Kick-off: fluorescence detection chamber

Laboratories that study cold molecular beams need an ultra-high-vacuum chamber complete with its collection optics. Today each one builds its own. We plan 50 a year, at no more than 7,000 dollars of parts and work each, without the pump.

**Light**
- At least 6% of the light emitted at the centre must leave through a window towards an outside detector, within 5° of parallel.
- Focus must adjust 0.5 mm either way.
- The laser crosses at 45° in the horizontal plane and needs an 18 mm clear path. Some users send it down from above instead, so that beam must be absorbed. Stray light must be kept low.

**Vacuum**
- 2e-9 mbar with metal seals throughout; 2e-8 mbar with the user's KF50 beam line attached.
- The pump is a 70 l/s turbo on a CF63 flange. Bake at 100 °C.

**Connections**
- On top, the user's own CF160 cover, which must turn in steps of 10° or finer.
- Two CF40 places for gauge and valve, and a sight window facing the beam.
- At least twelve CF16 ports aimed at the centre.
- Every port axis true within 0.2°.

**Installation**
- The beam axis is 107 mm above an optical table with holes on a 25 mm (M6) or 25.4 mm (1/4-20) grid.
- No longer than 370 mm along the beam, and no heavier than 30 kg without the top cover.

**Use**
- Any optics inside the vacuum must come out through the top, still in focus, with the side seals untouched.
- People lean on things: allow 200 N downwards on either end of the optics, or on the beam-line flange.

Processes and suppliers are open.

# The design

**Six percent of the light**

The light target settles the inside, so I start there. A lens outside the chamber is easiest to service. But the window's clear radius is 30.25 mm and its far end lies about 122.6 mm from the centre. That is a half-angle of 13.9°, and (1 − cos 13.9°)/2 = 1.5%. The lens has to go into the vacuum.

A 50.8 mm lens behind a retaining ring of 48.3 bore, with its flat face 54 from the centre, sees 24.1°, or 4.4%. The rear ring trims the edge rays, so I count on about 4%. That still misses 6%. A concave mirror opposite, curved about the centre, sends its share back through the same lens and brings the total to about 8% before coating losses.

Smaller 25.4 mm optics could reach the same angle. For even 3% a side, though, their glass must stand about 32 from the centre, and a mount some 40 wide then leaves the diagonal laser only about 13 mm. With the large optics the cage plates' inner faces are at 51 and their half-width is 35.5, which leaves a 22 mm path.

One plano-convex lens of dense flint serves. Its radius is 46.3, its focal length 60 and its centre thickness 10.6, so the focus lies 60 − 10.6/1.77 = 54 before the flat. By Snell's law its edge rays lean in about 3°. A two-lens set would be straighter, but the brief allows 5° and the price aim says one lens.

**Twenty-six ports on one centre**

The beam, detector, pump and sight window take four CF63 ports on the axes. Laser in, laser out, gauge and valve take four CF40 ports on the diagonals. Twelve CF16 ports do not share out evenly above and below four diagonals, so I put one 15° to each side of every diagonal, 21° above and 21° below the equator. That makes sixteen. With a CF160 face at top and bottom there are 26.

A thin shell with welded stubs needs little metal, but a weld that pulls a 70 mm flange by 0.3 mm turns its axis 0.25°, and the brief allows 0.2°. So the body is one piece. A plain drum, 247 outside and 163 inside, is simple to turn but weighs 27 kg before its ports are cut, and I estimate that it would leave the chamber right at 30 kg. A hollow sphere, 247 outside and 203 inside, weighs about 16 kg at the same stage, and every port flat cuts it squarely, tilted or not. CF63 faces at 111.5 and CF40 faces at 118 leave about 4 between their covers.

The sphere alone is too thin under the main bolt circle. Those holes are drilled 11.3 deep, and at their inner edge a bare 203 sphere leaves only 10.3. Two 30° cones inside the cavity keep the metal there. Each main face has 40 tapped holes instead of the standard 20, so a cover turns in 9° steps.

The body is 316L, from a forged ring. Against a solid disc, a ring with a bore of 160 saves about 20 kg of chips. Lathes cut the spheres, cones and main faces. A five-axis mill cuts the side flats, the tilted ports and the threads. The eight level ports have undercut grooves in their bores, so those are turned. The cavity is painted matt black; the seals stay bare.

**Covers, and 107 mm to the table**

The bolted covers are turned 304L, cheaper than the body's grade, with knife edges that bite 0.3 into a 2 mm copper gasket and leave 0.1 between the faces. Windows are bought sealed in thin metal sleeves and welded to a 1 mm lip.

Under the beam the stack is 62.5 of body, 22 of base flange, 12.7 of floor cap, two 0.1 gaps and a 0.8 washer. That leaves 8.8. Low hexagon heads of 4 leave 4.8 to the table, and an open spanner reaches them from the side. The base flange and its cap are black inside and absorb a vertical laser. Four milled aluminium feet hold the flange's rim; their slots suit both table grids.

The sight window is the same CF40 unit as the laser's two, so its port needs a step down from CF63. A tubed reducer adds two welds, a second 12.7 flange and a tube long enough for nuts and a spanner, which takes up much of the length to spare. A single 17.5 flange with tapped holes in its back avoids this and keeps the chamber at 330.

The beam line brings KF50. A two-half clamp cannot seat a metal ring, so this joint has an FKM O-ring, the only rubber in the chamber. A swing bolt and wing nut close the clamp by hand.

**A cage that leaves by the top**

I could hang the optics from the top cover, but the user turns that cover. I could screw them to the wall, but this needs blind holes inside the vacuum. Instead the two y ports have grooves 2 wide with a 3 mm land between them, and a pair of steel jaws pinches that land at the bottom of each bore. The inner jaw runs on as a post with a saddle, and a tongue on the cage rests there under two screws driven from above.

The cage is four steel rods on a 60 mm square, two aluminium brackets and two sliding plates. The top bore has a radius of 81.5. The rods' ends reach 80.9, so the locked cage passes with 0.6 a side. A square bracket corner would reach 82.3, so the back corners are bevelled. The same bracket, plate and jaws serve both ends, which saves programs and fixtures at 50 a year.

Leaning is the hard case for the jaws. The port's bore supports the post up to 94.7 from the centre, and the saddle's tip is at 74.2. A 200 N push there asks 200 × 20.5/8.8 = 470 N of grip at the lips. Two silvered M3 screws at 0.8 N m pull about 3.6 kN. The outer jaw's heel is 4 from the screws and 8.5 from the lip, so the lip gets about 1.7 kN. With friction of 0.2 on both faces that holds about 670 N.

Trapped gas would spoil the pressure. The jaw screws are drilled through, the optic cells have a 2 mm vent, and the other screw holes inside run through or open into a rod hole.

**Building it**

Window sleeves and the beam stub are welded and leak-tested first. The base flange, floor cap and feet go onto the body, then the jaws, finger tight. The cage is built and locked on the bench, lowered through the top and screwed down. That levels both saddles, and the jaw screws are then tightened once through the y ports. The optics are focused and locked. The side ports are closed on new gaskets, then the beam clamp, and the top gasket goes in last.

**Check against the brief**

- Light: about 8% by geometry and edge rays near 3°; met on paper, to be tested.
- Focus: met, 0.8 outwards and far more inwards, where 0.5 is asked. Locking the set screws may push a loose plate by more than half a millimetre, so it must be held by hand.
- Laser path: met, 22 mm for the 18 needed, or 21 with both plates focused 0.5 inwards. The vertical beam ends in the black floor. Stray light is to be tested.
- Pressure: to be tested. I estimate 1e-9 mbar with copper throughout, the beam adapter then exchanged for the blank that the pump frees. The limit of 2e-9 allows 1e-7 mbar l/s at 50 l/s; the gas from paint, anodising and steel has yet to be added up against that. The O-ring lets in up to 5e-7 mbar l/s; at about 50 l/s that is 1e-8 mbar with the beam line on. This is the price of a hand clamp.
- Bake: rated 120 °C, limited by paint, optics and O-ring; to be tested.
- Ports: met, sixteen CF16, both CF40 places, the sight window and 9° cover steps. Axes within 0.2° are to be measured.
- Beam height: met, 22.4 of foot, 22 of flange, a 0.1 gap and 62.5 of body make 107. Both table grids: met, the slots take screws 122.7 to 128.7 from the axis, and the grids put them at 123.7 and 125.7.
- Length: met, 330 of 370 mm. Mass: met by estimate, 25.5 of 30 kg.
- Optics out by the top: met, with 0.6 a side and no side seal touched. Still in focus: open. The saddles let the cage return up to 0.4 off along its axis, most of the 0.5 that the focus must adjust, so it must be pushed towards the same post each time before it is screwed down, and its return tested.
- 200 N on the cage: 670 against 470 N, but this rests on friction; to be tested. On the beam flange: met, 200 × 47 = 9.4 N m on a 3,030 mm³ tube section is 3 MPa, and a weld only 1 deep would see 5, where 304L yields at about 170.
- Cost: not costed; parts and work must be priced against the 7,000 dollars before release. The single lens, 304L covers, ring forging, bought windows and repeated cage pieces serve it.

One more weakness: renewing the base or floor gasket means lifting the chamber off the table. At 25.5 kg it is too heavy for one person to lift safely, so the user's cover, pump and beam line must come off first and two people must lift.

design.py (build123d, millimetres) builds the pieces and their assembly, and ends with product, the parts list, where each made piece names the folder of its shop programs. Its other words: bodies: what moves as one, the first standing still; joins: how the copies of a body hold; joints: a tree, each at 0 in the pose drawn; after: joints that move first; holds_by: the pair that keeps a setting, or hand, or load; loose: taken away before the rest moves; stops: copies that meet at the end of a range; order: each copy with the way it comes from, and how far; show: about six seconds of the product at work; comes_out: pulls right out; yearly: how many are made in a year; spec: the ratings, loads, sizes and flows of such a product. Part 1 of 2:

FILE: design.py
"""Ultra-high-vacuum chamber with 26 knife-edge ports and a cage of fluorescence collection optics."""

from collections import namedtuple
from math import cos, radians, sin, sqrt, tan

from build123d import *


# ---------------------------------------------------------------- standards
Thread = namedtuple("Thread", "d pitch core clear")
UNF_5_16 = Thread(7.94, 1.058, 6.9, 8.4)  # 5/16-24
UNF_1_4 = Thread(6.35, 0.907, 5.5, 6.7)  # 1/4-28
UNC_8 = Thread(4.17, 0.794, 3.4, 4.4)  # 8-32
M3 = Thread(3, 0.5, 2.5, 3.4)
M5 = Thread(5, 0.8, 4.2, 5.5)
OPTIC_THREAD = Thread(51.7, 0.635, 51, None)  # 2.035-40 lens tube thread
RING_THREAD_PLAY = 0.12  # class 2A: the rings' thread is cut this far under size; anodising takes up 0.04

# ConFlat faces to ISO 3669, with inch bolts: outside, thickness, bolt circle, bolts, thread, recess wall, knife tip, gasket bore
ConFlat = namedtuple("ConFlat", "d thick circle bolts thread wall tip gasket_bore")
CF160 = ConFlat(203, 22, 181, 20, UNF_5_16, 171.4, 166.1, 152.6)
CF63 = ConFlat(114, 17.5, 92.2, 8, UNF_5_16, 82.5, 77.2, 63.7)
CF40 = ConFlat(70, 12.7, 58.7, 6, UNF_1_4, 48.3, 41.9, 39)
CF16 = ConFlat(34, 7.5, 27, 6, UNC_8, 21.4, 18.3, 16)
KNIFE_DEPTH, RECESS_DEPTH = 0.65, 1.2
KNIFE_SLOPE, KNIFE_STEEP = 20, 60  # air side and vacuum side, from the face
KNIFE_ROOT = 0.5  # flat between the air side and the recess wall
GASKET_T, GASKET_PLAY, KNIFE_BITE = 2, 0.15, 0.3
FLANGE_GAP = GASKET_T - 2 * (KNIFE_DEPTH + KNIFE_BITE)
FLANGE_CHAMFER = 0.5
MARK_W, MARK_DEPTH = 1.2, 0.35  # vee groove round each rim
LEAK_GROOVE_W, LEAK_GROOVE_DEPTH = 2, 0.6  # for the helium probe; its cutter stays above the knife tip
DRILL_POINT, HOLE_CHAMFER = 118, 0.3

# KF50 to ISO 2861, where the beam line meets the chamber: the one rubber seal, for a clamp of two halves can't seat a metal one
KF_D, KF_RIM, KF_TAPER = 75, 3, 15
KF_RECESS_D, KF_RECESS_DEPTH = 52.2, 2.5
KF_LIP_D, KF_LIP_H, KF_WEB_T, KF_WEB_D, KF_RING_BORE = 52, 2, 3.9, 56, 50
O_RING_BORE, O_RING_CORD = 55, 5

# ---------------------------------------------------------------- body
BEAM_Z = 107
SPHERE_D, CAVITY_D, BODY_H = 247, 203, 125
NECK_L, NECK_SLOPE = 16, 30  # each main bore's length, and the cone that leads from it to the inner sphere
MAIN_MARK_D, MAIN_MARK_DEPTH = 202, 0.3  # fine groove in each main face, with flanks at 45 degrees
# A port: its standard, centre to face, bore, tapped holes, their thread and drill depths,
# and the mounting grooves in its bore: depths below the face, width, depth in the wall
Port = namedtuple("Port", "cf reach bore holes tapped drilled grooves groove_w groove_depth")
MAIN = Port(CF160, BODY_H / 2, 163, 40, 9.7, 11.3, (3, 4.8), 1, 0.5)
LARGE = Port(CF63, 111.5, 73, 8, 14.2, 16, (3, 8), 2, 1.2)
MEDIUM = Port(CF40, 118, 38.1, 6, 10, 12, (3, 8, 13), 2, 1.2)
SMALL = Port(CF16, 122.2, 16, 6, 6.5, 8.5, (), 0, 0)
SMALL_SPREAD, SMALL_TILT = 15, 21  # beside each diagonal; above and below the equator

# ---------------------------------------------------------------- flanges, windows, feet
REDUCER_TWIST = -22.5  # the reducer's small bolt pattern against its large one
REDUCER_WASHERS = 4
REDUCER_TAPPED, REDUCER_DRILLED = 11, 12.5
Window = namedtuple("Window", "cf d thick seat")  # seat: from the sealing face to the glass
LARGE_WINDOW = Window(CF63, 63.5, 6, 11)
MEDIUM_WINDOW = Window(CF40, 34, 3, 9.5)
SLEEVE_WALL, SLEEVE_LEDGE, SEAT_PLAY = 1, 1.5, 0.05
WELD_SINK, SLEEVE_SEAT, SLEEVE_RELIEF = 1.7, 5.5, 2  # from the sealing face to the weld and to the sleeve's collar; room round the sleeve
TREPAN_W, TREPAN_FLOOR = 2, 3.2  # the groove that leaves a weld lip as thin as the sleeve
STUB_D, STUB_BORE = 50.8, 47.5  # 2 inch tube
STUB_SEAT = 6  # from the adapter's sealing face to the tube's end

TABLE_PITCH = 25.4  # 1/4-20 optical table
FOOT_SCREW_R = 3.5 * TABLE_PITCH * sqrt(2)
FOOT_W, FOOT_H, FOOT_TOE_T, FOOT_OUTER_R = 20, 41, 8, 137  # narrow, so that a spanner passes it to the base bolts
FOOT_LEDGE, FOOT_LEG_T, FOOT_FILLET, FOOT_CORNER = 4, 10, 3, 6
FOOT_SLOT_W, FOOT_SLOT_TRAVEL = 7.2, 6  # for 1/4-20 on a grid of 25.4 or M6 on one of 25
FOOT_TAPPED, FOOT_DRILLED = 10.5, 13  # in the base flange's rim
BASE_Z = BEAM_Z - MAIN.reach - FLANGE_GAP - CF160.thick  # underside of the base flange
FOOT_BOLT_Z = BASE_Z + CF160.thick / 2

# ---------------------------------------------------------------- beam port clamp
CLAMP_X = -166.5
CLAMP_D, CLAMP_BORE, CLAMP_W, CLAMP_EDGE = 93, 54, 22, 2
CLAMP_ROOT_D, CLAMP_SPLIT = 79.5, 1.5
LUG_W, LUG_R, LUG_FILLET = 15.5, 4.5, 3.5
HINGE_LUG_TOP, BOLT_LUG_END = 51.5, 64
PIN_OFFSET, HINGE_RISE, HINGE_PIN_D = 8.5, 45.5, 3
BOLT_DROP, BOLT_PIN_D = 54, 5
PIN_PLAY, HINGE_PRESS, BOLT_PRESS = 0.1, 0.02, 0.025  # m6 pins in reamed holes
LINK_W, LINK_T = 8, 3
LINK_SLOT_W, LINK_SLOT_END, LINK_SLOT_FLOOR = 3.3, 21, 41
BOLT_SLOT_W, BOLT_SLOT_FLOOR = 6.3, 47.5
FLANK_RELIEF_TOP, FLANK_RELIEF_W, FLANK_RELIEF_R = 42, 16, 2.5  # frees both ends of the groove, so that the half swings shut over the flanges
FLANK_RELIEFS = ((1, PIN_OFFSET), (-1, 12))  # side and depth: at the hinge, at the bolt
EYE_D, EYE_W, SWING_BOLT_L, SWING_THREAD_L = 12, 6, 50, 40  # DIN 444 with the long thread
STUB_L = -CLAMP_X - KF_WEB_T / 2 - LARGE.reach - FLANGE_GAP - STUB_SEAT

# ---------------------------------------------------------------- optical insert (60 mm cage standard)
CAGE_PITCH, ROD_HOLE, ROD_D, ROD_L, ROD_CHAMFER = 60, 6, 5.97, 148, 0.4  # the rods end flush with the brackets' backs
SLIDE_HOLE = 6.05  # the plates run on four rods that the lock screws push to one side
VENT_D, VENT_Z = 2, 4.5  # lets the gas out from between the two retaining rings
PLATE_W, PLATE_T, PLATE_CORNER, PLATE_EDGE = 71.1, 12.7, 2.5, 0.5
PLATE_Y = 51  # inner faces
SET_SCREW_X, SET_SCREW_PITCH, SET_SCREW_L = 26.6, 6.6, 4  # their chamfered tips wedge the rods' flanks
SET_TAPPED, SET_DRILLED = 5.5, 7
BRACKET_W, BRACKET_T, BRACKET_Y, BRACKET_BORE = 72, 9.5, 64.5, 50
BRACKET_BEVEL, BRACKET_BEVEL_ANGLE = 3.5, 30  # lets the back corners pass the top bore
TONGUE_W, TONGUE_T, TONGUE_L = 22, 4, 6  # low on each bracket's back
LOCK_SCREW_L = 6
SIDE_SCREW_L, SIDE_SCREW_Z = 4, 3  # short and near the bracket's front, so that their heads pass the top bore
RING_BORE, RING_T, RING_SLOT_W, RING_SLOT_DEPTH = 48.3, 2.5, 1.5, 0.8  # spanner slots
OPTIC_D = 50.8
LENS_R, LENS_EDGE, LENS_Y = 46.3, 3, 54  # dense flint, focal length 60; the focus lies LENS_Y before the flat side
MIRROR_R, MIRROR_FACE_D, MIRROR_EDGE = 58.5, 48, PLATE_T - 2 * RING_T  # curved about the crossing of the beams
LENS_RING_RISE = sqrt(LENS_R**2 - (RING_BORE / 2) ** 2) - sqrt(LENS_R**2 - (OPTIC_D / 2) ** 2)

# Groove clamps: at the bottom of each y port, two jaws pinch the land between its grooves
JAW_TOP, JAW_W, JAW_PLAY, JAW_GAP = 26, 30, 0.1, 0.4  # the top lies this far under the port's axis, clear of the light
JAW_LIP_T, OUTER_JAW_T = 1.7, 6.5
JAW_SCREW_DROP, JAW_SCREW_PITCH = 31.5, 16
JAW_HEEL_X = 27.5  # the outer jaw stands on the inner one up to here, so that the screws pull between heel and lip
JAW_SINK_D, JAW_SINK_DEPTH = 6, 3  # keeps the screws' heads behind the gasket
JAW_SCREW_L, JAW_TAPPED, JAW_DRILLED, SCREW_VENT_D = 10, 8, 10, 0.8
# The inner jaw runs on as a post, which ends in a saddle for a bracket's tongue
SADDLE_DROP, SADDLE_L, SADDLE_CORNER, SADDLE_LEAD = 31.5, 10, 3.5, 1.5
SADDLE_PLAY, POST_PLAY = 0.1, 0.2  # across the tongue; behind the bracket
POST_SCREW_L, POST_SCREW_PITCH, POST_SCREW_BACK = 8, 13, 3.2  # driven from above, this far behind the bracket
LAND_W = LARGE.grooves[1] - LARGE.grooves[0] - LARGE.groove_w
LAND_Y = LARGE.reach - LARGE.grooves[1]  # the land's inner face
POST_REACH = LAND_Y - BRACKET_Y - BRACKET_T - POST_PLAY

# ---------------------------------------------------------------- fasteners
Washer = namedtuple("Washer", "bore d thick")
LARGE_WASHER, MEDIUM_WASHER, SMALL_WASHER = Washer(8.3, 14.3, 1.6), Washer(6.5, 11.9, 0.8), Washer(4.4, 9.5, 0.8)
CLAMP_WASHER = Washer(5.3, 10, 1)
LARGE_BOLT_L, FOOT_BOLT_L, MEDIUM_BOLT_L, REDUCER_BOLT_L, SMALL_SCREW_L = 31.75, 19.05, 22.2, 25.4, 12.7
FLOOR_BOLT_KEY, FLOOR_BOLT_HEAD = 11.1, 4  # 7/16 hexagon to ASME B18.2.1
SMALL_HEAD_D, SMALL_KEY = 6.9, 3.6
KNURL_TEETH, KNURL_W, KNURL_DEPTH, KNURL_FROM = 24, 0.8, 0.1, 0.8  # straight knurl on the small screws' heads
M3_HEAD_D, M3_KEY, SET_SCREW_KEY = 5.5, 2.5, 1.5
WING_SPAN, WING_H, WING_T, WING_HUB_D, WING_HUB_TOP, WING_HUB_H = 25, 13, 2, 10, 8, 6.5  # DIN 315
WING_HEEL, WING_TIP, WING_PEAK = (9.5, 6), (WING_SPAN / 2, 11.5), (8.5, WING_H)  # radius and height
# As shares of the shank's diameter
TIP_CHAMFER, END_CHAMFER, SOCKET_DEPTH = 0.12, 0.1, 0.55
COLLAR_R, COLLAR_H, SHOULDER_R, SHOULDER_H, CROWN_R, CROWN_H = 0.75, 0.3, 0.6, 0.4, 0.45, 0.85  # twelve-point head

ON_BASE = (Align.CENTER, Align.CENTER, Align.MIN)
HANGING = (Align.CENTER, Align.CENTER, Align.MAX)


# ---------------------------------------------------------------- shared features
def section(*points):
    """A closed outline of (radius, height) in the XZ plane."""
    with BuildSketch(Plane.XZ) as outline:
        with BuildLine():
            Polyline(*points, close=True)
        make_face()
    return outline.sketch


def band(inner, outer, low, high):
    """The section of a plain ring, by its radii."""
    return section((inner, low), (outer, low), (outer, high), (inner, high))


def knife_profile(cf):
    """A gasket recess with its knife edge, as (radius, depth below the face)."""
    wall, tip = cf.wall / 2, cf.tip / 2
    at_wall = KNIFE_DEPTH + (wall - KNIFE_ROOT - tip) * tan(radians(KNIFE_SLOPE))
    foot = tip - (RECESS_DEPTH - KNIFE_DEPTH) / tan(radians(KNIFE_STEEP))
    return [(0, 0), (wall, 0), (wall, at_wall), (wall - KNIFE_ROOT, at_wall), (tip, KNIFE_DEPTH), (foot, RECESS_DEPTH), (0, RECESS_DEPTH)]


def knife_recess(cf, face=0, way=1):
    """The section of that recess, sunk from the face along way."""
    return section(*[(r, face + way * depth) for r, depth in knife_profile(cf)])


def tapped_hole(thread, tapped, drilled, mouth=HOLE_CHAMFER):
    """The room of a blind tapped hole below z = 0."""
    major, core = thread.d / 2, thread.core / 2
    point = drilled + core / tan(radians(DRILL_POINT / 2))
    lead_in = [(major + mouth, 0), (major, -mouth)] if mouth else [(major, 0)]
    with BuildPart() as hole:
        revolve(section((0, 0), *lead_in, (major, -tapped), (core, -tapped), (core, -drilled), (0, -point)), Axis.Z)
    return hole.part


def port_room(port):
    """What a port takes out of the sphere: flat, recess, bore, grooves and bolt holes. The face is z = 0."""
    cf, bore, outer = port.cf, port.bore / 2, SPHERE_D / 2
    with BuildPart() as room:
        Cylinder(sqrt(outer**2 - port.reach**2) + 1, outer - port.reach + 1, align=ON_BASE)
        revolve(knife_recess(cf, way=-1), Axis.Z)
        Cylinder(bore, port.reach / 3, align=HANGING)
        for depth in port.grooves:
            revolve(band(0, bore + port.groove_depth, -depth - port.groove_w, -depth), Axis.Z)
        with PolarLocations(cf.circle / 2, port.holes):
            add(tapped_hole(cf.thread, port.tapped, port.drilled))
    return room.part


def port_face(port, azimuth, elevation=0):
    """A side port's face about the chamber's centre: z outward, x level."""
    a, e = radians(azimuth), radians(elevation)
    outward = Vector(cos(a) * cos(e), sin(a) * cos(e), sin(e))
    return Plane(outward * port.reach, x_dir=(-sin(a), cos(a), 0), z_dir=outward).location


DIAGONALS = (45, 135, 225, 315)
MAIN_FACES = [Pos(0, 0, MAIN.reach), Rot(180, 0, 0) * Pos(0, 0, MAIN.reach)]
LARGE_FACES = [port_face(LARGE, azimuth) for azimuth in (0, 90, 180, 270)]
MEDIUM_FACES = [port_face(MEDIUM, azimuth) for azimuth in DIAGONALS]
SMALL_FACES = [port_face(SMALL, azimuth + side * SMALL_SPREAD, up * SMALL_TILT) for up in (1, -1) for azimuth in DIAGONALS for side in (-1, 1)]
FOOT_HOLES = [Rot(0, 0, azimuth) * Pos(CF160.d / 2, 0, CF160.thick / 2) * Rot(0, 90, 0) for azimuth in DIAGONALS]


# ---------------------------------------------------------------- body and flanges
def cone_height(radius):
    """How far the cavity's cones lie from the equator at that radius."""
    return MAIN.reach - NECK_L - (radius - MAIN.bore / 2) * tan(radians(NECK_SLOPE))


def cavity():
    """A sphere between two cones, which leave metal under the main faces' bolt holes."""
    rim = SPHERE_D / 2
    with BuildPart() as room:
        revolve(section((0, -cone_height(0)), (rim, -cone_height(rim)), (rim, cone_height(rim)), (0, cone_height(0))), Axis.Z)
        Sphere(CAVITY_D / 2, mode=Mode.INTERSECT)
    return room.part


def make_body():
    with BuildPart() as body:
        Sphere(SPHERE_D / 2)
        add(cavity(), mode=Mode.SUBTRACT)
        for port, faces in ((MAIN, MAIN_FACES), (LARGE, LARGE_FACES), (MEDIUM, MEDIUM_FACES), (SMALL, SMALL_FACES)):
            room = port_room(port)
            with Locations(*faces):
                add(room, mode=Mode.SUBTRACT)
        inner, outer = (MAIN_MARK_D - MARK_W) / 2, (MAIN_MARK_D + MARK_W) / 2
        for up in (1, -1):
            face, floor = up * MAIN.reach, up * (MAIN.reach - MAIN_MARK_DEPTH)
            mark = section((inner, face), (outer, face), (outer - MAIN_MARK_DEPTH, floor), (inner + MAIN_MARK_DEPTH, floor))
            revolve(mark, Axis.Z, mode=Mode.SUBTRACT)
    return body.part


def blank_flange(cf):
    """A ConFlat blank with its sealing face on z = 0."""
    rim, middle = cf.d / 2, cf.thick / 2
    with BuildPart() as flange:
        Cylinder(rim, cf.thick, align=ON_BASE)
        chamfer(flange.edges().filter_by(GeomType.CIRCLE), FLANGE_CHAMFER)
        revolve(section((rim, middle - MARK_W / 2), (rim, middle + MARK_W / 2), (rim - MARK_DEPTH, middle)), Axis.Z, mode=Mode.SUBTRACT)
        revolve(knife_recess(cf), Axis.Z, mode=Mode.SUBTRACT)
        with PolarLocations(cf.circle / 2, cf.bolts):
            Hole(cf.thread.clear / 2)
        with BuildSketch():
            with PolarLocations(rim, 2, start_angle=180 / cf.bolts):
                SlotCenterToCenter(cf.d - cf.wall, LEAK_GROOVE_W)
        extrude(amount=LEAK_GROOVE_DEPTH, mode=Mode.SUBTRACT)
    return flange.part


def reducing_flange(cf, twist=0):
    """A zero-length reducer with a tapped CF40 face on its back."""
    hole = tapped_hole(CF40.thread, REDUCER_TAPPED, REDUCER_DRILLED)
    with BuildPart() as flange:
        add(blank_flange(cf))
        Hole(MEDIUM.bore / 2)
        revolve(knife_recess(CF40, cf.thick, -1), Axis.Z, mode=Mode.SUBTRACT)
        with Locations((0, 0, cf.thick)), PolarLocations(CF40.circle / 2, CF40.bolts, start_angle=twist):
            add(hole, mode=Mode.SUBTRACT)
    return flange.part


def make_base_flange():
    """The feet have tapped holes of their own in the rim, between the seal's bolts."""
    hole, bore = tapped_hole(UNF_1_4, FOOT_TAPPED, FOOT_DRILLED, mouth=0), MEDIUM.bore / 2
    with BuildPart() as flange:
        add(reducing_flange(CF160))
        chamfer(flange.edges().filter_by(GeomType.CIRCLE).sort_by_distance((bore, 0, RECESS_DEPTH))[0], FLANGE_CHAMFER)
        with Locations(*FOOT_HOLES):
            add(hole, mode=Mode.SUBTRACT)
    return flange.part


def make_reducer_flange():
    return reducing_flange(CF63, REDUCER_TWIST)


def make_large_blank():
    return blank_flange(CF63)


def make_medium_blank():
    return blank_flange(CF40)


def make_small_blank():
    return blank_flange(CF16)


def make_floor_cap():
    """A blank on the floor's spare port, black within its gasket."""
    return blank_flange(CF40)


def make_foot():
    """An angle whose ledge carries the base flange and whose leg is bolted to its rim; the chamber's axis is at x = 0."""
    rim = CF160.d / 2
    heel, leg = rim - FOOT_LEDGE, rim + FOOT_LEG_T
    with BuildPart() as foot:
        side = section((heel, 0), (FOOT_OUTER_R, 0), (FOOT_OUTER_R, FOOT_TOE_T), (leg, FOOT_TOE_T), (leg, FOOT_H), (heel, FOOT_H))
        extrude(side, FOOT_W / 2, both=True)
        fillet(foot.edges().filter_by(Axis.Y).sort_by_distance((leg, 0, FOOT_TOE_T))[0], FOOT_FILLET)
        fillet(foot.edges().filter_by(Axis.Z).group_by(Axis.X)[-1], FOOT_CORNER)
        with Locations((0, 0, BASE_Z)):
            Cylinder(rim, CF160.thick, rotation=(0, 0, 180), align=ON_BASE, mode=Mode.SUBTRACT)
        with Locations(Pos(leg, 0, FOOT_BOLT_Z) * Rot(0, 90, 0)):
            Hole(UNF_1_4.clear / 2)
        with BuildSketch(), Locations((FOOT_SCREW_R, 0)):
            SlotCenterToCenter(FOOT_SLOT_TRAVEL, FOOT_SLOT_W)
        extrude(amount=FOOT_TOE_T, mode=Mode.SUBTRACT)
    return foot.part


# ---------------------------------------------------------------- viewports
def sleeve_radius(window):
    return window.d / 2 + SEAT_PLAY + SLEEVE_WALL


def neck_radius(window):
    """The outside of the sleeve's welded end."""
    return window.d / 2 - SLEEVE_LEDGE + SLEEVE_WALL


def window_flange(window):
    """The sleeve's collar stops on the counterbore's floor, with its neck flush in a lip of the same wall for an edge weld.
    It stands free above the collar, so that bolting does not strain the glass."""
    bore = neck_radius(window) + SEAT_PLAY
    lip = bore + SLEEVE_WALL
    with BuildPart() as flange:
        add(blank_flange(window.cf))
        with Locations((0, 0, window.cf.thick)):
            CounterBoreHole(bore, sleeve_radius(window) + SLEEVE_RELIEF, window.cf.thick - SLEEVE_SEAT)
        chamfer(flange.edges().filter_by(GeomType.CIRCLE).sort_by_distance((bore, 0, SLEEVE_SEAT))[0], HOLE_CHAMFER)
        Cylinder(lip, WELD_SINK, align=ON_BASE, mode=Mode.SUBTRACT)
        revolve(band(lip, lip + TREPAN_W, 0, TREPAN_FLOOR), Axis.Z, mode=Mode.SUBTRACT)
    return flange.part


def window_sleeve(window):
    """Neck, collar, ledge and cup; air presses the glass onto the ledge. The welded end is z = 0."""
    neck, outer = neck_radius(window), sleeve_radius(window)
    collar, seat = SLEEVE_SEAT - WELD_SINK, window.seat - WELD_SINK
    with BuildPart() as sleeve:
        revolve(band(neck - SLEEVE_WALL, neck, 0, seat), Axis.Z)
        revolve(band(neck, outer, collar, collar + SLEEVE_WALL), Axis.Z)
        revolve(band(neck, outer, seat - SLEEVE_WALL, seat), Axis.Z)
        revolve(band(outer - SLEEVE_WALL, outer, seat, seat + window.thick), Axis.Z)
    return sleeve.part


def window_glass(window):
    with BuildPart() as glass:
        Cylinder(window.d / 2, window.thick, align=ON_BASE)
    return glass.part


def make_large_window_flange():
    return window_flange(LARGE_WINDOW)


def make_large_sleeve():
    return window_sleeve(LARGE_WINDOW)


def make_large_window():
    return window_glass(LARGE_WINDOW)


def make_medium_window_flange():
    return window_flange(MEDIUM_WINDOW)


def make_medium_sleeve():
    return window_sleeve(MEDIUM_WINDOW)


def make_medium_window():
    return window_glass(MEDIUM_WINDOW)


# ---------------------------------------------------------------- beam port
def kf_back(diameter):
    """How thick a KF flange is at that diameter."""
    return KF_RIM + (KF_D - diameter) / 2 * tan(radians(KF_TAPER))


def make_adapter_flange():
    with BuildPart() as flange:
        add(blank_flange(CF63))
        with Locations((0, 0, CF63.thick)):
            CounterBoreHole(STUB_BORE / 2, STUB_D / 2 + SEAT_PLAY, CF63.thick - STUB_SEAT)
    return flange.part


def make_beam_port_blank():
    """KF50, with its sealing face on z = 0."""
    with BuildPart() as blank:
        revolve(section((0, 0), (KF_D / 2, 0), (KF_D / 2, KF_RIM), (STUB_D / 2, kf_back(STUB_D)), (0, kf_back(STUB_D))), Axis.Z)
        Cylinder(KF_RECESS_D / 2, KF_RECESS_DEPTH, align=ON_BASE, mode=Mode.SUBTRACT)
    return blank.part


def make_adapter_stub():
    with BuildPart() as stub:
        add(make_beam_port_blank())
        revolve(band(0, STUB_D / 2, KF_RIM, STUB_L), Axis.Z)
        Hole(STUB_BORE / 2)
    return stub.part


def make_centring_ring():
    with BuildPart() as ring:
        Cylinder(KF_LIP_D / 2, KF_WEB_T + 2 * KF_LIP_H)
        Cylinder(KF_WEB_D / 2, KF_WEB_T)
        Hole(KF_RING_BORE / 2)
        Torus((O_RING_BORE + O_RING_CORD) / 2, O_RING_CORD / 2, mode=Mode.SUBTRACT)  # the cove that keeps the O-ring
    return ring.part


def clamp_outline():
    """About the port's axis z, with the hinge lug at +y and the forked bolt lug at -y."""
    with BuildSketch() as outline:
        Circle(CLAMP_D / 2)
        with Locations((0, -BOLT_LUG_END)):
            Rectangle(LUG_W, BOLT_LUG_END + HINGE_LUG_TOP, align=Align.MIN)
        split(bisect_by=Plane.YZ.offset(CLAMP_SPLIT))
        corners = outline.vertices().group_by(Axis.Y)
        fillet(corners[1] + corners[-2], LUG_FILLET)
        corners = outline.vertices().group_by(Axis.Y)
        fillet(corners[0] + corners[-1], LUG_R)
    return outline.sketch


def make_clamp_half():
    with BuildPart() as half:
        extrude(clamp_outline(), CLAMP_W / 2, both=True)
        rims = half.edges().group_by(Axis.Z)
        fillet(rims[0] + rims[-1], CLAMP_EDGE)
        Hole(CLAMP_BORE / 2)
        mouth, root = (KF_WEB_T / 2 + kf_back(d) for d in (STUB_D, CLAMP_ROOT_D))
        revolve(section((STUB_D / 2, -mouth), (CLAMP_ROOT_D / 2, -root), (CLAMP_ROOT_D / 2, root), (STUB_D / 2, mouth)), Axis.Z, mode=Mode.SUBTRACT)
        for side, depth in FLANK_RELIEFS:
            with BuildSketch(Plane.YZ), Locations((side * FLANK_RELIEF_TOP / 2, 0)):
                RectangleRounded(FLANK_RELIEF_TOP, FLANK_RELIEF_W, FLANK_RELIEF_R)
            extrude(amount=depth, mode=Mode.SUBTRACT)
        with BuildSketch(Plane.XZ.offset(-HINGE_LUG_TOP)):
            SlotOverall(2 * LINK_SLOT_END, LINK_SLOT_W)
        extrude(amount=HINGE_LUG_TOP - LINK_SLOT_FLOOR, mode=Mode.SUBTRACT)
        with BuildSketch(Plane.XZ.offset(BOLT_SLOT_FLOOR)):
            Rectangle(CLAMP_D, BOLT_SLOT_W)
        extrude(amount=BOLT_LUG_END - BOLT_SLOT_FLOOR, mode=Mode.SUBTRACT)
        with Locations((PIN_OFFSET, HINGE_RISE)):
            Hole((HINGE_PIN_D - HINGE_PRESS) / 2)
        with Locations((PIN_OFFSET, -BOLT_DROP)):
            Hole((BOLT_PIN_D - BOLT_PRESS) / 2)
    return half.part


def make_clamp_link():
    with BuildPart() as link:
        with BuildSketch():
            SlotCenterToCenter(2 * PIN_OFFSET, LINK_W)
        extrude(amount=LINK_T / 2, both=True)
        with GridLocations(2 * PIN_OFFSET, 0, 2, 1):
            Hole((HINGE_PIN_D + PIN_PLAY) / 2)
    return link.part


# ---------------------------------------------------------------- optical insert (z along the light, y up)
SET_SCREW_SPOTS = [(side * SET_SCREW_X, (PLATE_T + row * SET_SCREW_PITCH) / 2) for side in (-1, 1) for row in (-1, 1)]
# Lock screws, each on its rod's axis with z outward: from above for the upper rods, from the sides for the lower
LOCK_SCREW_AXES = [Pos(side * CAGE_PITCH / 2, CAGE_PITCH / 2, BRACKET_T / 2) * Rot(-90, 0, 0) for side in (-1, 1)]
LOCK_SCREW_AXES += [Pos(side * CAGE_PITCH / 2, -CAGE_PITCH / 2, SIDE_SCREW_Z) * Rot(0, side * 90, 0) for side in (-1, 1)]
# Screws' holes, with z out of the metal: in a tongue's top, in the inner jaw's face, in a saddle's floor
TONGUE_HOLES = [Pos(side * POST_SCREW_PITCH / 2, TONGUE_T - SADDLE_DROP, BRACKET_T + POST_SCREW_BACK) * Rot(-90, 0, 0) for side in (-1, 1)]
JAW_SCREW_SPOTS = [Pos(JAW_SCREW_DROP, side * JAW_SCREW_PITCH / 2) for side in (-1, 1)]
SADDLE_HOLES = [Pos(SADDLE_DROP, side * POST_SCREW_PITCH / 2, POST_SCREW_BACK - POST_PLAY - POST_REACH) * Rot(0, -90, 0) for side in (-1, 1)]


def make_cage_plate():
    hole = tapped_hole(M3, SET_TAPPED, SET_DRILLED, mouth=0)
    with BuildPart() as plate:
        with BuildSketch() as outline:
            Rectangle(PLATE_W, PLATE_W)
            chamfer(outline.vertices(), PLATE_CORNER)
        extrude(amount=PLATE_T)
        rims = plate.edges().group_by(Axis.Z)
        chamfer(rims[0] + rims[-1], PLATE_EDGE)
        Hole(OPTIC_THREAD.d / 2)
        chamfer(plate.edges().filter_by(GeomType.CIRCLE), HOLE_CHAMFER)
        with GridLocations(CAGE_PITCH, CAGE_PITCH, 2, 2):
            Hole(SLIDE_HOLE / 2)
        with BuildSketch(Plane.XZ), Locations((0, VENT_Z)):
            Circle(VENT_D / 2)
        extrude(amount=PLATE_W / 2, mode=Mode.SUBTRACT)
        with Locations(*[Pos(x, PLATE_W / 2, z) * Rot(-90, 0, 0) for x, z in SET_SCREW_SPOTS]):
            add(hole, mode=Mode.SUBTRACT)
    return plate.part


def make_end_bracket():
    """Holds the four rods; the tongue on its back lies in a groove clamp's saddle."""
    half, across, along = BRACKET_W / 2, BRACKET_BEVEL, BRACKET_BEVEL * tan(radians(BRACKET_BEVEL_ANGLE))
    with BuildPart() as bracket:
        plan = section((-half, 0), (half, 0), (half, BRACKET_T - along), (half - across, BRACKET_T), (across - half, BRACKET_T), (-half, BRACKET_T - along))
        extrude(plan, half, both=True)
        Hole(BRACKET_BORE / 2)
        with GridLocations(CAGE_PITCH, CAGE_PITCH, 2, 2):
            Hole(ROD_HOLE / 2)
        with Locations((0, -SADDLE_DROP, BRACKET_T)):
            Box(TONGUE_W, TONGUE_T, TONGUE_L, align=(Align.CENTER, Align.MIN, Align.MIN))
        with Locations(*TONGUE_HOLES):
            Hole(M3.clear / 2)
        with Locations(*LOCK_SCREW_AXES):
            Cylinder(M3.d / 2, half - CAGE_PITCH / 2, align=ON_BASE, mode=Mode.SUBTRACT)
    return bracket.part


def make_rod():
    with BuildPart() as rod:
        Cylinder(ROD_D / 2, ROD_L)
        chamfer(rod.edges().filter_by(GeomType.CIRCLE), ROD_CHAMFER)
    return rod.part


def make_retaining_ring():
    """Bears on the optic with z = 0; the spanner slots are on the other side."""
    with BuildPart() as ring:
        revolve(band(RING_BORE / 2, OPTIC_THREAD.d / 2, 0, RING_T), Axis.Z)
        with Locations((0, 0, RING_T)):
            Box(PLATE_W, RING_SLOT_W, RING_SLOT_DEPTH, align=HANGING, mode=Mode.SUBTRACT)
    return ring.part


def groove_jaw(low, high, lip):
    """A flat-topped segment that lies in the port's bore, with a lip for the groove.
    The port's axis is z, x points down, and the land's inner face is z = 0."""
    bore = LARGE.bore / 2
    with BuildPart() as jaw:
        revolve(band(0, bore, low, high), Axis.Z)
        revolve(band(0, bore + LARGE.groove_depth - JAW_PLAY, lip, lip + JAW_LIP_T), Axis.Z)
        with Locations((JAW_TOP, 0)):
            Box(bore, JAW_W, LARGE.bore, align=(Align.MIN, Align.CENTER, Align.CENTER), mode=Mode.INTERSECT)
    return jaw.part


def make_inner_jaw():
    hole, cheek = tapped_hole(M3, JAW_TAPPED, JAW_DRILLED), (TONGUE_W + SADDLE_PLAY) / 2
    with BuildPart() as jaw:
        add(groove_jaw(-POST_REACH, 0, -JAW_LIP_T))
        with BuildSketch(Plane.YZ), Locations((0, -POST_REACH)):
            RectangleRounded(2 * cheek, 2 * SADDLE_L, SADDLE_CORNER)
        extrude(amount=SADDLE_DROP, mode=Mode.SUBTRACT)
        top = jaw.faces().sort_by(Axis.X)[0].edges()
        chamfer(top.filter_by_position(Axis.Z, -POST_REACH + SADDLE_LEAD, -POST_REACH + SADDLE_L + SADDLE_LEAD), SADDLE_LEAD)
        nose = section((JAW_TOP, -POST_REACH), (JAW_TOP + SADDLE_LEAD, -POST_REACH), (JAW_TOP, SADDLE_LEAD - POST_REACH))
        extrude(nose, JAW_W / 2, both=True, mode=Mode.SUBTRACT)
        with Locations(*SADDLE_HOLES):
            Hole(M3.d / 2)
        with Locations(*JAW_SCREW_SPOTS):
            add(hole, mode=Mode.SUBTRACT)
    return jaw.part


def make_outer_jaw():
    with BuildPart() as jaw:
        add(groove_jaw(JAW_GAP, OUTER_JAW_T, LAND_W))
        with BuildSketch(), Locations((JAW_TOP, 0)):
            Rectangle(JAW_HEEL_X - JAW_TOP, JAW_W, align=(Align.MIN, Align.CENTER))
        extrude(amount=JAW_GAP)
        with Locations((0, 0, OUTER_JAW_T)), Locations(*JAW_SCREW_SPOTS):
            CounterBoreHole(M3.clear / 2, JAW_SINK_D / 2, JAW_SINK_DEPTH)
    return jaw.part


# ---------------------------------------------------------------- bought parts
def make_lens():
    """Plano-convex, with the flat side on z = 0."""
    rim = OPTIC_D / 2
    crown = LENS_EDGE + LENS_R - sqrt(LENS_R**2 - rim**2)
    with BuildPart() as lens:
        with BuildSketch(Plane.XZ):
            with BuildLine():
                Polyline((0, crown), (0, 0), (rim, 0), (rim, LENS_EDGE))
                RadiusArc((0, crown), (rim, LENS_EDGE), LENS_R)
            make_face()
        revolve(axis=Axis.Z)
    return lens.part


def make_mirror():
    """Concave, with the land round its face on z = 0."""
    rim, face = OPTIC_D / 2, MIRROR_FACE_D / 2
    sag = MIRROR_R - sqrt(MIRROR_R**2 - face**2)
    with BuildPart() as optic:
        with BuildSketch(Plane.XZ):
            with BuildLine():
                Polyline((face, 0), (rim, 0), (rim, MIRROR_EDGE), (0, MIRROR_EDGE), (0, sag))
                RadiusArc((0, sag), (face, 0), MIRROR_R)
            make_face()
        revolve(axis=Axis.Z)
    return optic.part


def make_gasket(cf, bitten=True):
    """A copper ring about z = 0; once bolted down it bears the print of both knife edges."""
    tip, face = cf.tip / 2, GASKET_T / 2
    inner, outer = tip - KNIFE_BITE / tan(radians(KNIFE_STEEP)), tip + KNIFE_BITE / tan(radians(KNIFE_SLOPE))
    with BuildPart() as gasket:
        revolve(band(cf.gasket_bore / 2, (cf.wall - GASKET_PLAY) / 2, -face, face), Axis.Z)
        for way in (1, -1) if bitten else ():
            revolve(section((inner, way * face), (outer, way * face), (tip, way * (face - KNIFE_BITE))), Axis.Z, mode=Mode.SUBTRACT)
    return gasket.part


def shank(thread, length):
    with BuildPart() as pin:
        Cylinder(thread.d / 2, length, align=HANGING)
        chamfer(pin.edges().sort_by(Axis.Z)[0], TIP_CHAMFER * thread.d)
    return pin.part


def make_twelve_point_bolt(thread, length):
    """IFI-115: the head is as high, and as wide across flats, as the thread; its collar is half as wide again."""
    d = thread.d
    with BuildPart() as bolt:
        with BuildSketch():
            for turn in (0, 30):
                RegularPolygon(d / 2, 6, major_radius=False, rotation=turn)
        extrude(amount=d)
        revolve(section((CROWN_R * d, d), (SHOULDER_R * d, d), (SHOULDER_R * d, CROWN_H * d)), Axis.Z, mode=Mode.SUBTRACT)
        revolve(section((0, 0), (COLLAR_R * d, 0), (COLLAR_R * d, COLLAR_H * d), (SHOULDER_R * d, SHOULDER_H * d), (0, SHOULDER_H * d)), Axis.Z)
        add(shank(thread, length))
    return bolt.part


def make_floor_bolt():
    """A low hexagon head, which an open spanner reaches between table and base flange."""
    flat, corner = FLOOR_BOLT_KEY / 2, FLOOR_BOLT_KEY / sqrt(3)
    with BuildPart() as bolt:
        with BuildSketch():
            RegularPolygon(corner, 6)
        extrude(amount=FLOOR_BOLT_HEAD)
        crown = section((flat - HOLE_CHAMFER, FLOOR_BOLT_HEAD), (FLOOR_BOLT_KEY, FLOOR_BOLT_HEAD), (FLOOR_BOLT_KEY, FLOOR_BOLT_HEAD / 4))
        revolve(crown, Axis.Z, mode=Mode.SUBTRACT)
        add(shank(UNF_1_4, MEDIUM_BOLT_L))
    return bolt.part


def make_cap_screw(thread, length, head_d, key):
    with BuildPart() as screw:
        Cylinder(head_d / 2, thread.d, align=ON_BASE)
        chamfer(screw.edges().sort_by(Axis.Z)[-1], END_CHAMFER * thread.d)
        with BuildSketch(Plane.XY.offset(thread.d)):
            RegularPolygon(key / 2, 6, major_radius=False)
        extrude(amount=-SOCKET_DEPTH * thread.d, mode=Mode.SUBTRACT)
        add(shank(thread, length))
    return screw.part


def make_small_screw():
    with BuildPart() as screw:
        add(make_cap_screw(UNC_8, SMALL_SCREW_L, SMALL_HEAD_D, SMALL_KEY))
        with BuildSketch(Plane.XY.offset(KNURL_FROM)), PolarLocations(SMALL_HEAD_D / 2, KNURL_TEETH):
            Polygon((-KNURL_DEPTH, 0), (0, -KNURL_W / 2), (0, KNURL_W / 2), align=None)
        extrude(amount=UNC_8.d, mode=Mode.SUBTRACT)
    return screw.part


def make_jaw_screw():
    """Drilled through, so that its blind hole is pumped."""
    with BuildPart() as screw:
        add(make_cap_screw(M3, JAW_SCREW_L, M3_HEAD_D, M3_KEY))
        Hole(SCREW_VENT_D / 2)
    return screw.part


def make_set_screw():
    with BuildPart() as screw:
        add(shank(M3, SET_SCREW_L))
        with BuildSketch():
            RegularPolygon(SET_SCREW_KEY / 2, 6, major_radius=False)
        extrude(amount=-SET_SCREW_KEY, mode=Mode.SUBTRACT)
    return screw.part


def make_washer(size):
    with BuildPart() as washer:
        revolve(band(size.bore / 2, size.d / 2, 0, size.thick), Axis.Z)
    return washer.part


def make_o_ring():
    with BuildPart() as ring:
        Torus((O_RING_BORE + O_RING_CORD) / 2, O_RING_CORD / 2)
    return ring.part


def make_pin(d):
    with BuildPart() as pin:
        Cylinder(d / 2, CLAMP_W, align=ON_BASE)
        chamfer(pin.edges().filter_by(GeomType.CIRCLE), END_CHAMFER * d)
    return pin.part


def make_swing_bolt():
    """The eye lies about the y axis."""
    with BuildPart() as bolt:
        add(shank(M5, SWING_BOLT_L))
        Cylinder(EYE_D / 2, EYE_W, rotation=(90, 0, 0))
        Cylinder((BOLT_PIN_D + PIN_PLAY) / 2, EYE_W, rotation=(90, 0, 0), mode=Mode.SUBTRACT)
    return bolt.part


def make_wing_nut():
    with BuildPart() as nut:
        wing = section((WING_HUB_TOP / 2, WING_T / 2), WING_HEEL, WING_TIP, WING_PEAK, (M5.clear / 2, WING_HUB_H))
        extrude(wing, WING_T / 2, both=True)
        mirror(about=Plane.YZ)
        Cone(WING_HUB_D / 2, WING_HUB_TOP / 2, WING_HUB_H, align=ON_BASE)
        Hole(M5.d / 2)
    return nut.part


# ---------------------------------------------------------------- places
def lifted(place, height):
    return place * Pos(0, 0, height)


def bolt_circle(face, cf, height=0):
    """The places of a flange's bolts, that far above its back."""
    return [face * Rot(0, 0, 360 * k / cf.bolts) * Pos(cf.circle / 2, 0, FLANGE_GAP + cf.thick + height) for k in range(cf.bolts)]


CENTRE, FLIP = Pos(0, 0, BEAM_Z), Rot(180, 0, 0)
TOP, BOTTOM = (CENTRE * face for face in MAIN_FACES)
LARGE_PORTS = REDUCER_PORT, DETECTOR_PORT, BEAM_PORT, PUMP_PORT = [CENTRE * face for face in LARGE_FACES]
SMALL_PORTS = [CENTRE * face for face in SMALL_FACES]
FLOOR_PORT = lifted(BOTTOM, FLANGE_GAP + CF160.thick)
SIGHT_PORT = lifted(REDUCER_PORT, FLANGE_GAP + CF63.thick) * Rot(0, 0, REDUCER_TWIST)
LASER_PORTS = [CENTRE * face for face in MEDIUM_FACES[0::2]]
SERVICE_PORTS = [CENTRE * face for face in MEDIUM_FACES[1::2]]  # gauge; roughing and vent
MEDIUM_PORTS = [FLOOR_PORT, *SERVICE_PORTS, *LASER_PORTS]
WINDOW_PORTS = [*LASER_PORTS, SIGHT_PORT]
BASE_BOLT_SEATS = bolt_circle(BOTTOM, CF160)
FOOT_BOLT_SEATS = [Rot(0, 0, azimuth) * Pos(CF160.d / 2 + FOOT_LEG_T, 0, FOOT_BOLT_Z) * Rot(0, 90, 0) for azimuth in DIAGONALS]
LARGE_BOLT_SEATS = BASE_BOLT_SEATS + [seat for port in LARGE_PORTS for seat in bolt_circle(port, CF63)]
MEDIUM_BOLT_SEATS = [seat for port in MEDIUM_PORTS for seat in bolt_circle(port, CF40)]
STACKED_WASHER_SEATS = [seat for k in range(REDUCER_WASHERS) for seat in bolt_circle(SIGHT_PORT, CF40, k * MEDIUM_WASHER.thick)]
SMALL_SCREW_SEATS = [seat for port in SMALL_PORTS for seat in bolt_circle(port, CF16)]

CLAMP = Plane((CLAMP_X, 0, BEAM_Z), x_dir=(0, 1, 0), z_dir=(1, 0, 0)).location
HINGE_PINS = [CLAMP * Pos(side * PIN_OFFSET, HINGE_RISE) for side in (1, -1)]
BOLT_PIN = CLAMP * Pos(PIN_OFFSET, -BOLT_DROP)
NUT_SEAT = CLAMP * Pos(-LUG_W, -BOLT_DROP) * Rot(0, -90, 0)

CAGE_ENDS = LENS_END, MIRROR_END = [lifted(port, -LARGE.reach) for port in (DETECTOR_PORT, PUMP_PORT)]
MIRROR_Y = PLATE_Y + RING_T
RING_PLACES = [place for end, front, rim in ((LENS_END, LENS_Y, LENS_EDGE + LENS_RING_RISE), (MIRROR_END, MIRROR_Y, MIRROR_EDGE))
               for place in (lifted(end, front) * FLIP, lifted(end, front + rim))]
SET_SCREW_TOP = SET_SCREW_X + M3.d / 2 + ROD_D / sqrt(2) + SET_SCREW_L - TIP_CHAMFER * M3.d
SET_SCREW_PLACES = [end * Pos(x, SET_SCREW_TOP, PLATE_Y + z) * Rot(-90, 0, 0) for end in CAGE_ENDS for x, z in SET_SCREW_SPOTS]
BRACKET_PLACES = [lifted(end, BRACKET_Y) for end in CAGE_ENDS]
JAW_PLACES = [lifted(end, LAND_Y) * Rot(0, 0, -90) for end in CAGE_ENDS]
JAW_SEAT = OUTER_JAW_T - JAW_SINK_DEPTH

if __name__ == "__main__":
    large_gasket, medium_gasket, small_gasket = (make_gasket(cf) for cf in (CF63, CF40, CF16))
    large_washer, medium_washer, small_washer = (make_washer(size) for size in (LARGE_WASHER, MEDIUM_WASHER, SMALL_WASHER))
    large_bolt, floor_bolt = make_twelve_point_bolt(UNF_5_16, LARGE_BOLT_L), make_floor_bolt()
    medium_bolt, reducer_bolt, foot_bolt = (make_twelve_point_bolt(UNF_1_4, length) for length in (MEDIUM_BOLT_L, REDUCER_BOLT_L, FOOT_BOLT_L))
    lock_screw, side_screw, post_screw = (make_cap_screw(M3, length, M3_HEAD_D, M3_KEY) for length in (LOCK_SCREW_L, SIDE_SCREW_L, POST_SCREW_L))
    small_screw, set_screw, jaw_screw = make_small_screw(), make_set_screw(), make_jaw_screw()
    foot, medium_blank, small_blank = make_foot(), make_medium_blank(), make_small_blank()
    medium_window_flange, medium_sleeve, medium_window = make_medium_window_flange(), make_medium_sleeve(), make_medium_window()
    clamp_half, hinge_pin = make_clamp_half(), make_pin(HINGE_PIN_D)
    cage_plate, rod, retaining_ring = make_cage_plate(), make_rod(), make_retaining_ring()
    end_bracket, inner_jaw, outer_jaw = make_end_bracket(), make_inner_jaw(), make_outer_jaw()

    assembly = Compound(children=[
        CENTRE * make_body(),  # Body-1
        lifted(TOP, GASKET_T / 2 - KNIFE_DEPTH) * make_gasket(CF160, bitten=False),  # Top gasket-1

        lifted(BOTTOM, FLANGE_GAP / 2) * make_gasket(CF160),  # Base gasket-1
        lifted(BOTTOM, FLANGE_GAP) * make_base_flange(),  # Base flange-1
        lifted(FLOOR_PORT, FLANGE_GAP) * make_floor_cap(),  # Floor cap-1
        *[Rot(0, 0, azimuth) * foot for azimuth in DIAGONALS],  # Foot

        *[lifted(port, FLANGE_GAP / 2) * large_gasket for port in LARGE_PORTS],  # Large gasket
        *[lifted(port, FLANGE_GAP / 2) * medium_gasket for port in (*MEDIUM_PORTS, SIGHT_PORT)],  # Medium gasket

        *[lifted(port, FLANGE_GAP / 2) * small_gasket for port in SMALL_PORTS],  # Small gasket
        lifted(REDUCER_PORT, FLANGE_GAP) * make_reducer_flange(),  # Reducer flange-1
        lifted(PUMP_PORT, FLANGE_GAP) * make_large_blank(),  # Large blank-1
        *[lifted(port, FLANGE_GAP) * medium_blank for port in SERVICE_PORTS],  # Medium blank
        *[lifted(port, FLANGE_GAP) * small_blank for port in SMALL_PORTS],  # Small blank

        lifted(DETECTOR_PORT, FLANGE_GAP) * make_large_window_flange(),  # Large window flange-1
        lifted(DETECTOR_PORT, FLANGE_GAP + WELD_SINK) * make_large_sleeve(),  # Large sleeve-1
        lifted(DETECTOR_PORT, FLANGE_GAP + LARGE_WINDOW.seat) * make_large_window(),  # Large window-1
        *[lifted(port, FLANGE_GAP) * medium_window_flange for port in WINDOW_PORTS],  # Medium window flange
        *[lifted(port, FLANGE_GAP + WELD_SINK) * medium_sleeve for port in WINDOW_PORTS],  # Medium sleeve
        *[lifted(port, FLANGE_GAP + MEDIUM_WINDOW.seat) * medium_window for port in WINDOW_PORTS],  # Medium window

        lifted(BEAM_PORT, FLANGE_GAP) * make_adapter_flange(),  # Adapter flange-1
        lifted(CLAMP, KF_WEB_T / 2) * make_adapter_stub(),  # Adapter stub-1
        CLAMP * make_centring_ring(),  # Centring ring-1
        CLAMP * make_o_ring(),  # O-ring-1
        lifted(CLAMP * FLIP, KF_WEB_T / 2) * make_beam_port_blank(),  # Beam port blank-1
        *[CLAMP * Rot(0, turn, 0) * clamp_half for turn in (0, 180)],  # Clamp half
        CLAMP * Pos(0, HINGE_RISE) * make_clamp_link(),  # Clamp link-1
        *[lifted(place, -CLAMP_W / 2) * hinge_pin for place in HINGE_PINS],  # Hinge pin
        lifted(BOLT_PIN, -CLAMP_W / 2) * make_pin(BOLT_PIN_D),  # Bolt pin-1
        Pos(BOLT_PIN.position) * Rot(-90, 0, 90) * make_swing_bolt(),  # Swing bolt-1
        NUT_SEAT * make_washer(CLAMP_WASHER),  # Clamp washer-1
        lifted(NUT_SEAT, CLAMP_WASHER.thick) * make_wing_nut(),  # Wing nut-1

        *[seat * large_washer for seat in LARGE_BOLT_SEATS],  # Large washer
        *[lifted(seat, LARGE_WASHER.thick) * large_bolt for seat in LARGE_BOLT_SEATS],  # Large bolt
        *[seat * medium_washer for seat in MEDIUM_BOLT_SEATS + STACKED_WASHER_SEATS + FOOT_BOLT_SEATS],  # Medium washer
        *[lifted(seat, MEDIUM_WASHER.thick) * foot_bolt for seat in FOOT_BOLT_SEATS],  # Foot bolt
        *[lifted(seat, MEDIUM_WASHER.thick) * floor_bolt for seat in MEDIUM_BOLT_SEATS[:CF40.bolts]],  # Floor bolt
        *[lifted(seat, MEDIUM_WASHER.thick) * medium_bolt for seat in MEDIUM_BOLT_SEATS[CF40.bolts:]],  # Medium bolt
        *[seat * reducer_bolt for seat in bolt_circle(SIGHT_PORT, CF40, REDUCER_WASHERS * MEDIUM_WASHER.thick)],  # Reducer bolt
        *[seat * small_washer for seat in SMALL_SCREW_SEATS],  # Small washer
        *[lifted(seat, SMALL_WASHER.thick) * small_screw for seat in SMALL_SCREW_SEATS],  # Small screw

        *[place * inner_jaw for place in JAW_PLACES],  # Inner jaw
        *[place * outer_jaw for place in JAW_PLACES],  # Outer jaw
        *[lifted(place, JAW_SEAT) * spot * jaw_screw for place in JAW_PLACES for spot in JAW_SCREW_SPOTS],  # Jaw screw
        *[place * hole * post_screw for place in BRACKET_PLACES for hole in TONGUE_HOLES],  # Post screw
        *[place * end_bracket for place in BRACKET_PLACES],  # End bracket
        *[LENS_END * spot * rod for spot in GridLocations(CAGE_PITCH, CAGE_PITCH, 2, 2)],  # Rod
        *[place * lifted(axis, ROD_D / 2 + LOCK_SCREW_L) * lock_screw for place in BRACKET_PLACES for axis in LOCK_SCREW_AXES[:2]],  # Lock screw
        *[place * lifted(axis, ROD_D / 2 + SIDE_SCREW_L) * side_screw for place in BRACKET_PLACES for axis in LOCK_SCREW_AXES[2:]],  # Side screw
        *[lifted(end, PLATE_Y) * cage_plate for end in CAGE_ENDS],  # Cage plate
        *[place * set_screw for place in SET_SCREW_PLACES],  # Set screw
        *[place * retaining_ring for place in RING_PLACES],  # Retaining ring
        lifted(LENS_END, LENS_Y) * make_lens(),  # Lens-1
        lifted(MIRROR_END, MIRROR_Y) * make_mirror(),  # Mirror-1
    ])


# ---------------------------------------------------------------- product
STEEL, BLACK_OXIDE, ANODISED = "stainless steel", "blackened steel", "#26272a anodised"
BLACK = "#26272a paint"  # matt silicone black for UHV (MH2200), cured and baked out under vacuum
SS304, SS304L, SS316L, SS420 = (f"{STEEL} {grade}" for grade in ("304", "304L", "316L", "420"))
ALUMINIUM = "aluminium 6061-T6"
FOCUS_OUT, FOCUS_IN = BRACKET_Y - PLATE_Y - PLATE_T, 2 * PLATE_Y
NUT_TRAVEL = SWING_BOLT_L - PIN_OFFSET - LUG_W - CLAMP_WASHER.thick
BOLT_SWING, LINK_SWING, HALF_SWING = 208, 174, 174
CLAMP_CATCH = ["Clamp washer-1", "Clamp half-2"]
# The clamp opens in this order
NUT_LOOSE = {"wing nut": 5 * 360}
BOLT_OUT = {**NUT_LOOSE, "bolt swing": 100}
CLAMP_OPEN = {**BOLT_OUT, "link swing": 30, "clamp opening": 70}
# A cell slides once its four set screws are backed off a turn
CELL_SCREWS = {"lens cell": (1, 2, 3, 4), "mirror cell": (5, 6, 7, 8)}
LENS_FREE, MIRROR_FREE = ({f"set screw {n}": 360 for n in screws} for screws in CELL_SCREWS.values())
CELLS_LOCKED = dict.fromkeys([*LENS_FREE, *MIRROR_FREE], 0)


def copies(name, count, skip=0):
    return [f"{name}-{skip + k + 1}" for k in range(count)]


def made(name, material=SS304L, finish=STEEL, **more):
    return {name: {"folder": name.lower().replace(" ", "_"), "material": material, "finish": finish, **more}}


def threaded(thread, start, end, male=True):
    return [{"male": male, "d": thread.d, "pitch": thread.pitch, "from": [0, 0, start], "to": [0, 0, end]}]


def stainless(name, **more):
    return {"bought": name, "material": SS304, "finish": STEEL, **more}


def silvered(name, thread, length):
    return stainless(f"{name}, silver-plated stainless", finish="silver", threads=threaded(thread, 0, -length))


def weldable_window(size, window):
    """Glass and sleeve come sealed together as one unit."""
    unit = f"weldable viewport {window.d:g}, coated fused silica in a Kovar sleeve"
    return {f"{size} sleeve": {"bought": unit, "material": "nickel alloy Kovar", "finish": STEEL},
            f"{size} window": {"bought": unit, "material": "quartz glass", "finish": "clear"}}


def copper(size):
    return {"bought": f"{size} copper gasket", "material": "copper OFHC", "finish": "copper"}


def outward(place, length=1):
    return list(Plane(place).z_dir * length)


def put(place, *lots, travel=45):
    """Steps that bring each lot in along the axis of that place."""
    return [{"put": [lot] if isinstance(lot, str) else lot, "from": outward(place), "travel": travel} for lot in lots]


def close_large(k, cover):
    skip = len(BASE_BOLT_SEATS) + k * CF63.bolts
    return put(LARGE_PORTS[k], f"Large gasket-{k + 1}", cover, copies("Large washer", CF63.bolts, skip), copies("Large bolt", CF63.bolts, skip))


def close_medium(k, cover):
    skip = k * CF40.bolts
    bolts = copies("Medium bolt", CF40.bolts, skip - CF40.bolts) if k else copies("Floor bolt", CF40.bolts)
    return put(MEDIUM_PORTS[k], f"Medium gasket-{k + 1}", cover, copies("Medium washer", CF40.bolts, skip), bolts)


def fit_foot(k):
    washer = len(MEDIUM_BOLT_SEATS + STACKED_WASHER_SEATS) + k + 1
    return put(FOOT_BOLT_SEATS[k], f"Foot-{k + 1}", f"Medium washer-{washer}", f"Foot bolt-{k + 1}")


def close_small(k):
    skip = k * CF16.bolts
    return put(SMALL_PORTS[k], f"Small gasket-{k + 1}", f"Small blank-{k + 1}", copies("Small washer", CF16.bolts, skip), copies("Small screw", CF16.bolts, skip))


def viewport(name, size, n, port):
    return {"group": name, "steps": [{"put": [f"{size} window flange-{n}"]}, *put(port, [f"{size} sleeve-{n}", f"{size} window-{n}"])]}


def optic_cell(name, k, optic):
    return {"group": name, "steps": [
        {"put": [f"Cage plate-{k + 1}"]},
        *put(CAGE_ENDS[k] * FLIP, f"Retaining ring-{2 * k + 1}"),
        *put(CAGE_ENDS[k], optic, f"Retaining ring-{2 * k + 2}")]}


def groove_clamp(k):
    """Each jaw goes in along the port, then sideways into its groove."""
    place = JAW_PLACES[k]
    path = [list(Plane(place).x_dir * -4), outward(place, 60)]
    return [{"put": [f"Inner jaw-{k + 1}"], "path": path}, {"put": [f"Outer jaw-{k + 1}"], "path": path}, *put(place, copies("Jaw screw", 2, 2 * k))]


def set_screw_joint(cell, n):
    name, place = f"set screw {n}", SET_SCREW_PLACES[n - 1]
    return {"name": name, "type": "screw", "on": cell, "moves": name, "at": list(place.position), "axis": outward(place),
            "pitch": M3.pitch, "range": [0, 360 * SET_SCREW_L / M3.pitch], "comes_out": True}


def mate(copy, standard, place):
    return [copy, standard, list(place.position), outward(place)]


product = {
    "name": "UHV chamber with collection optics",
    "yearly": 50,
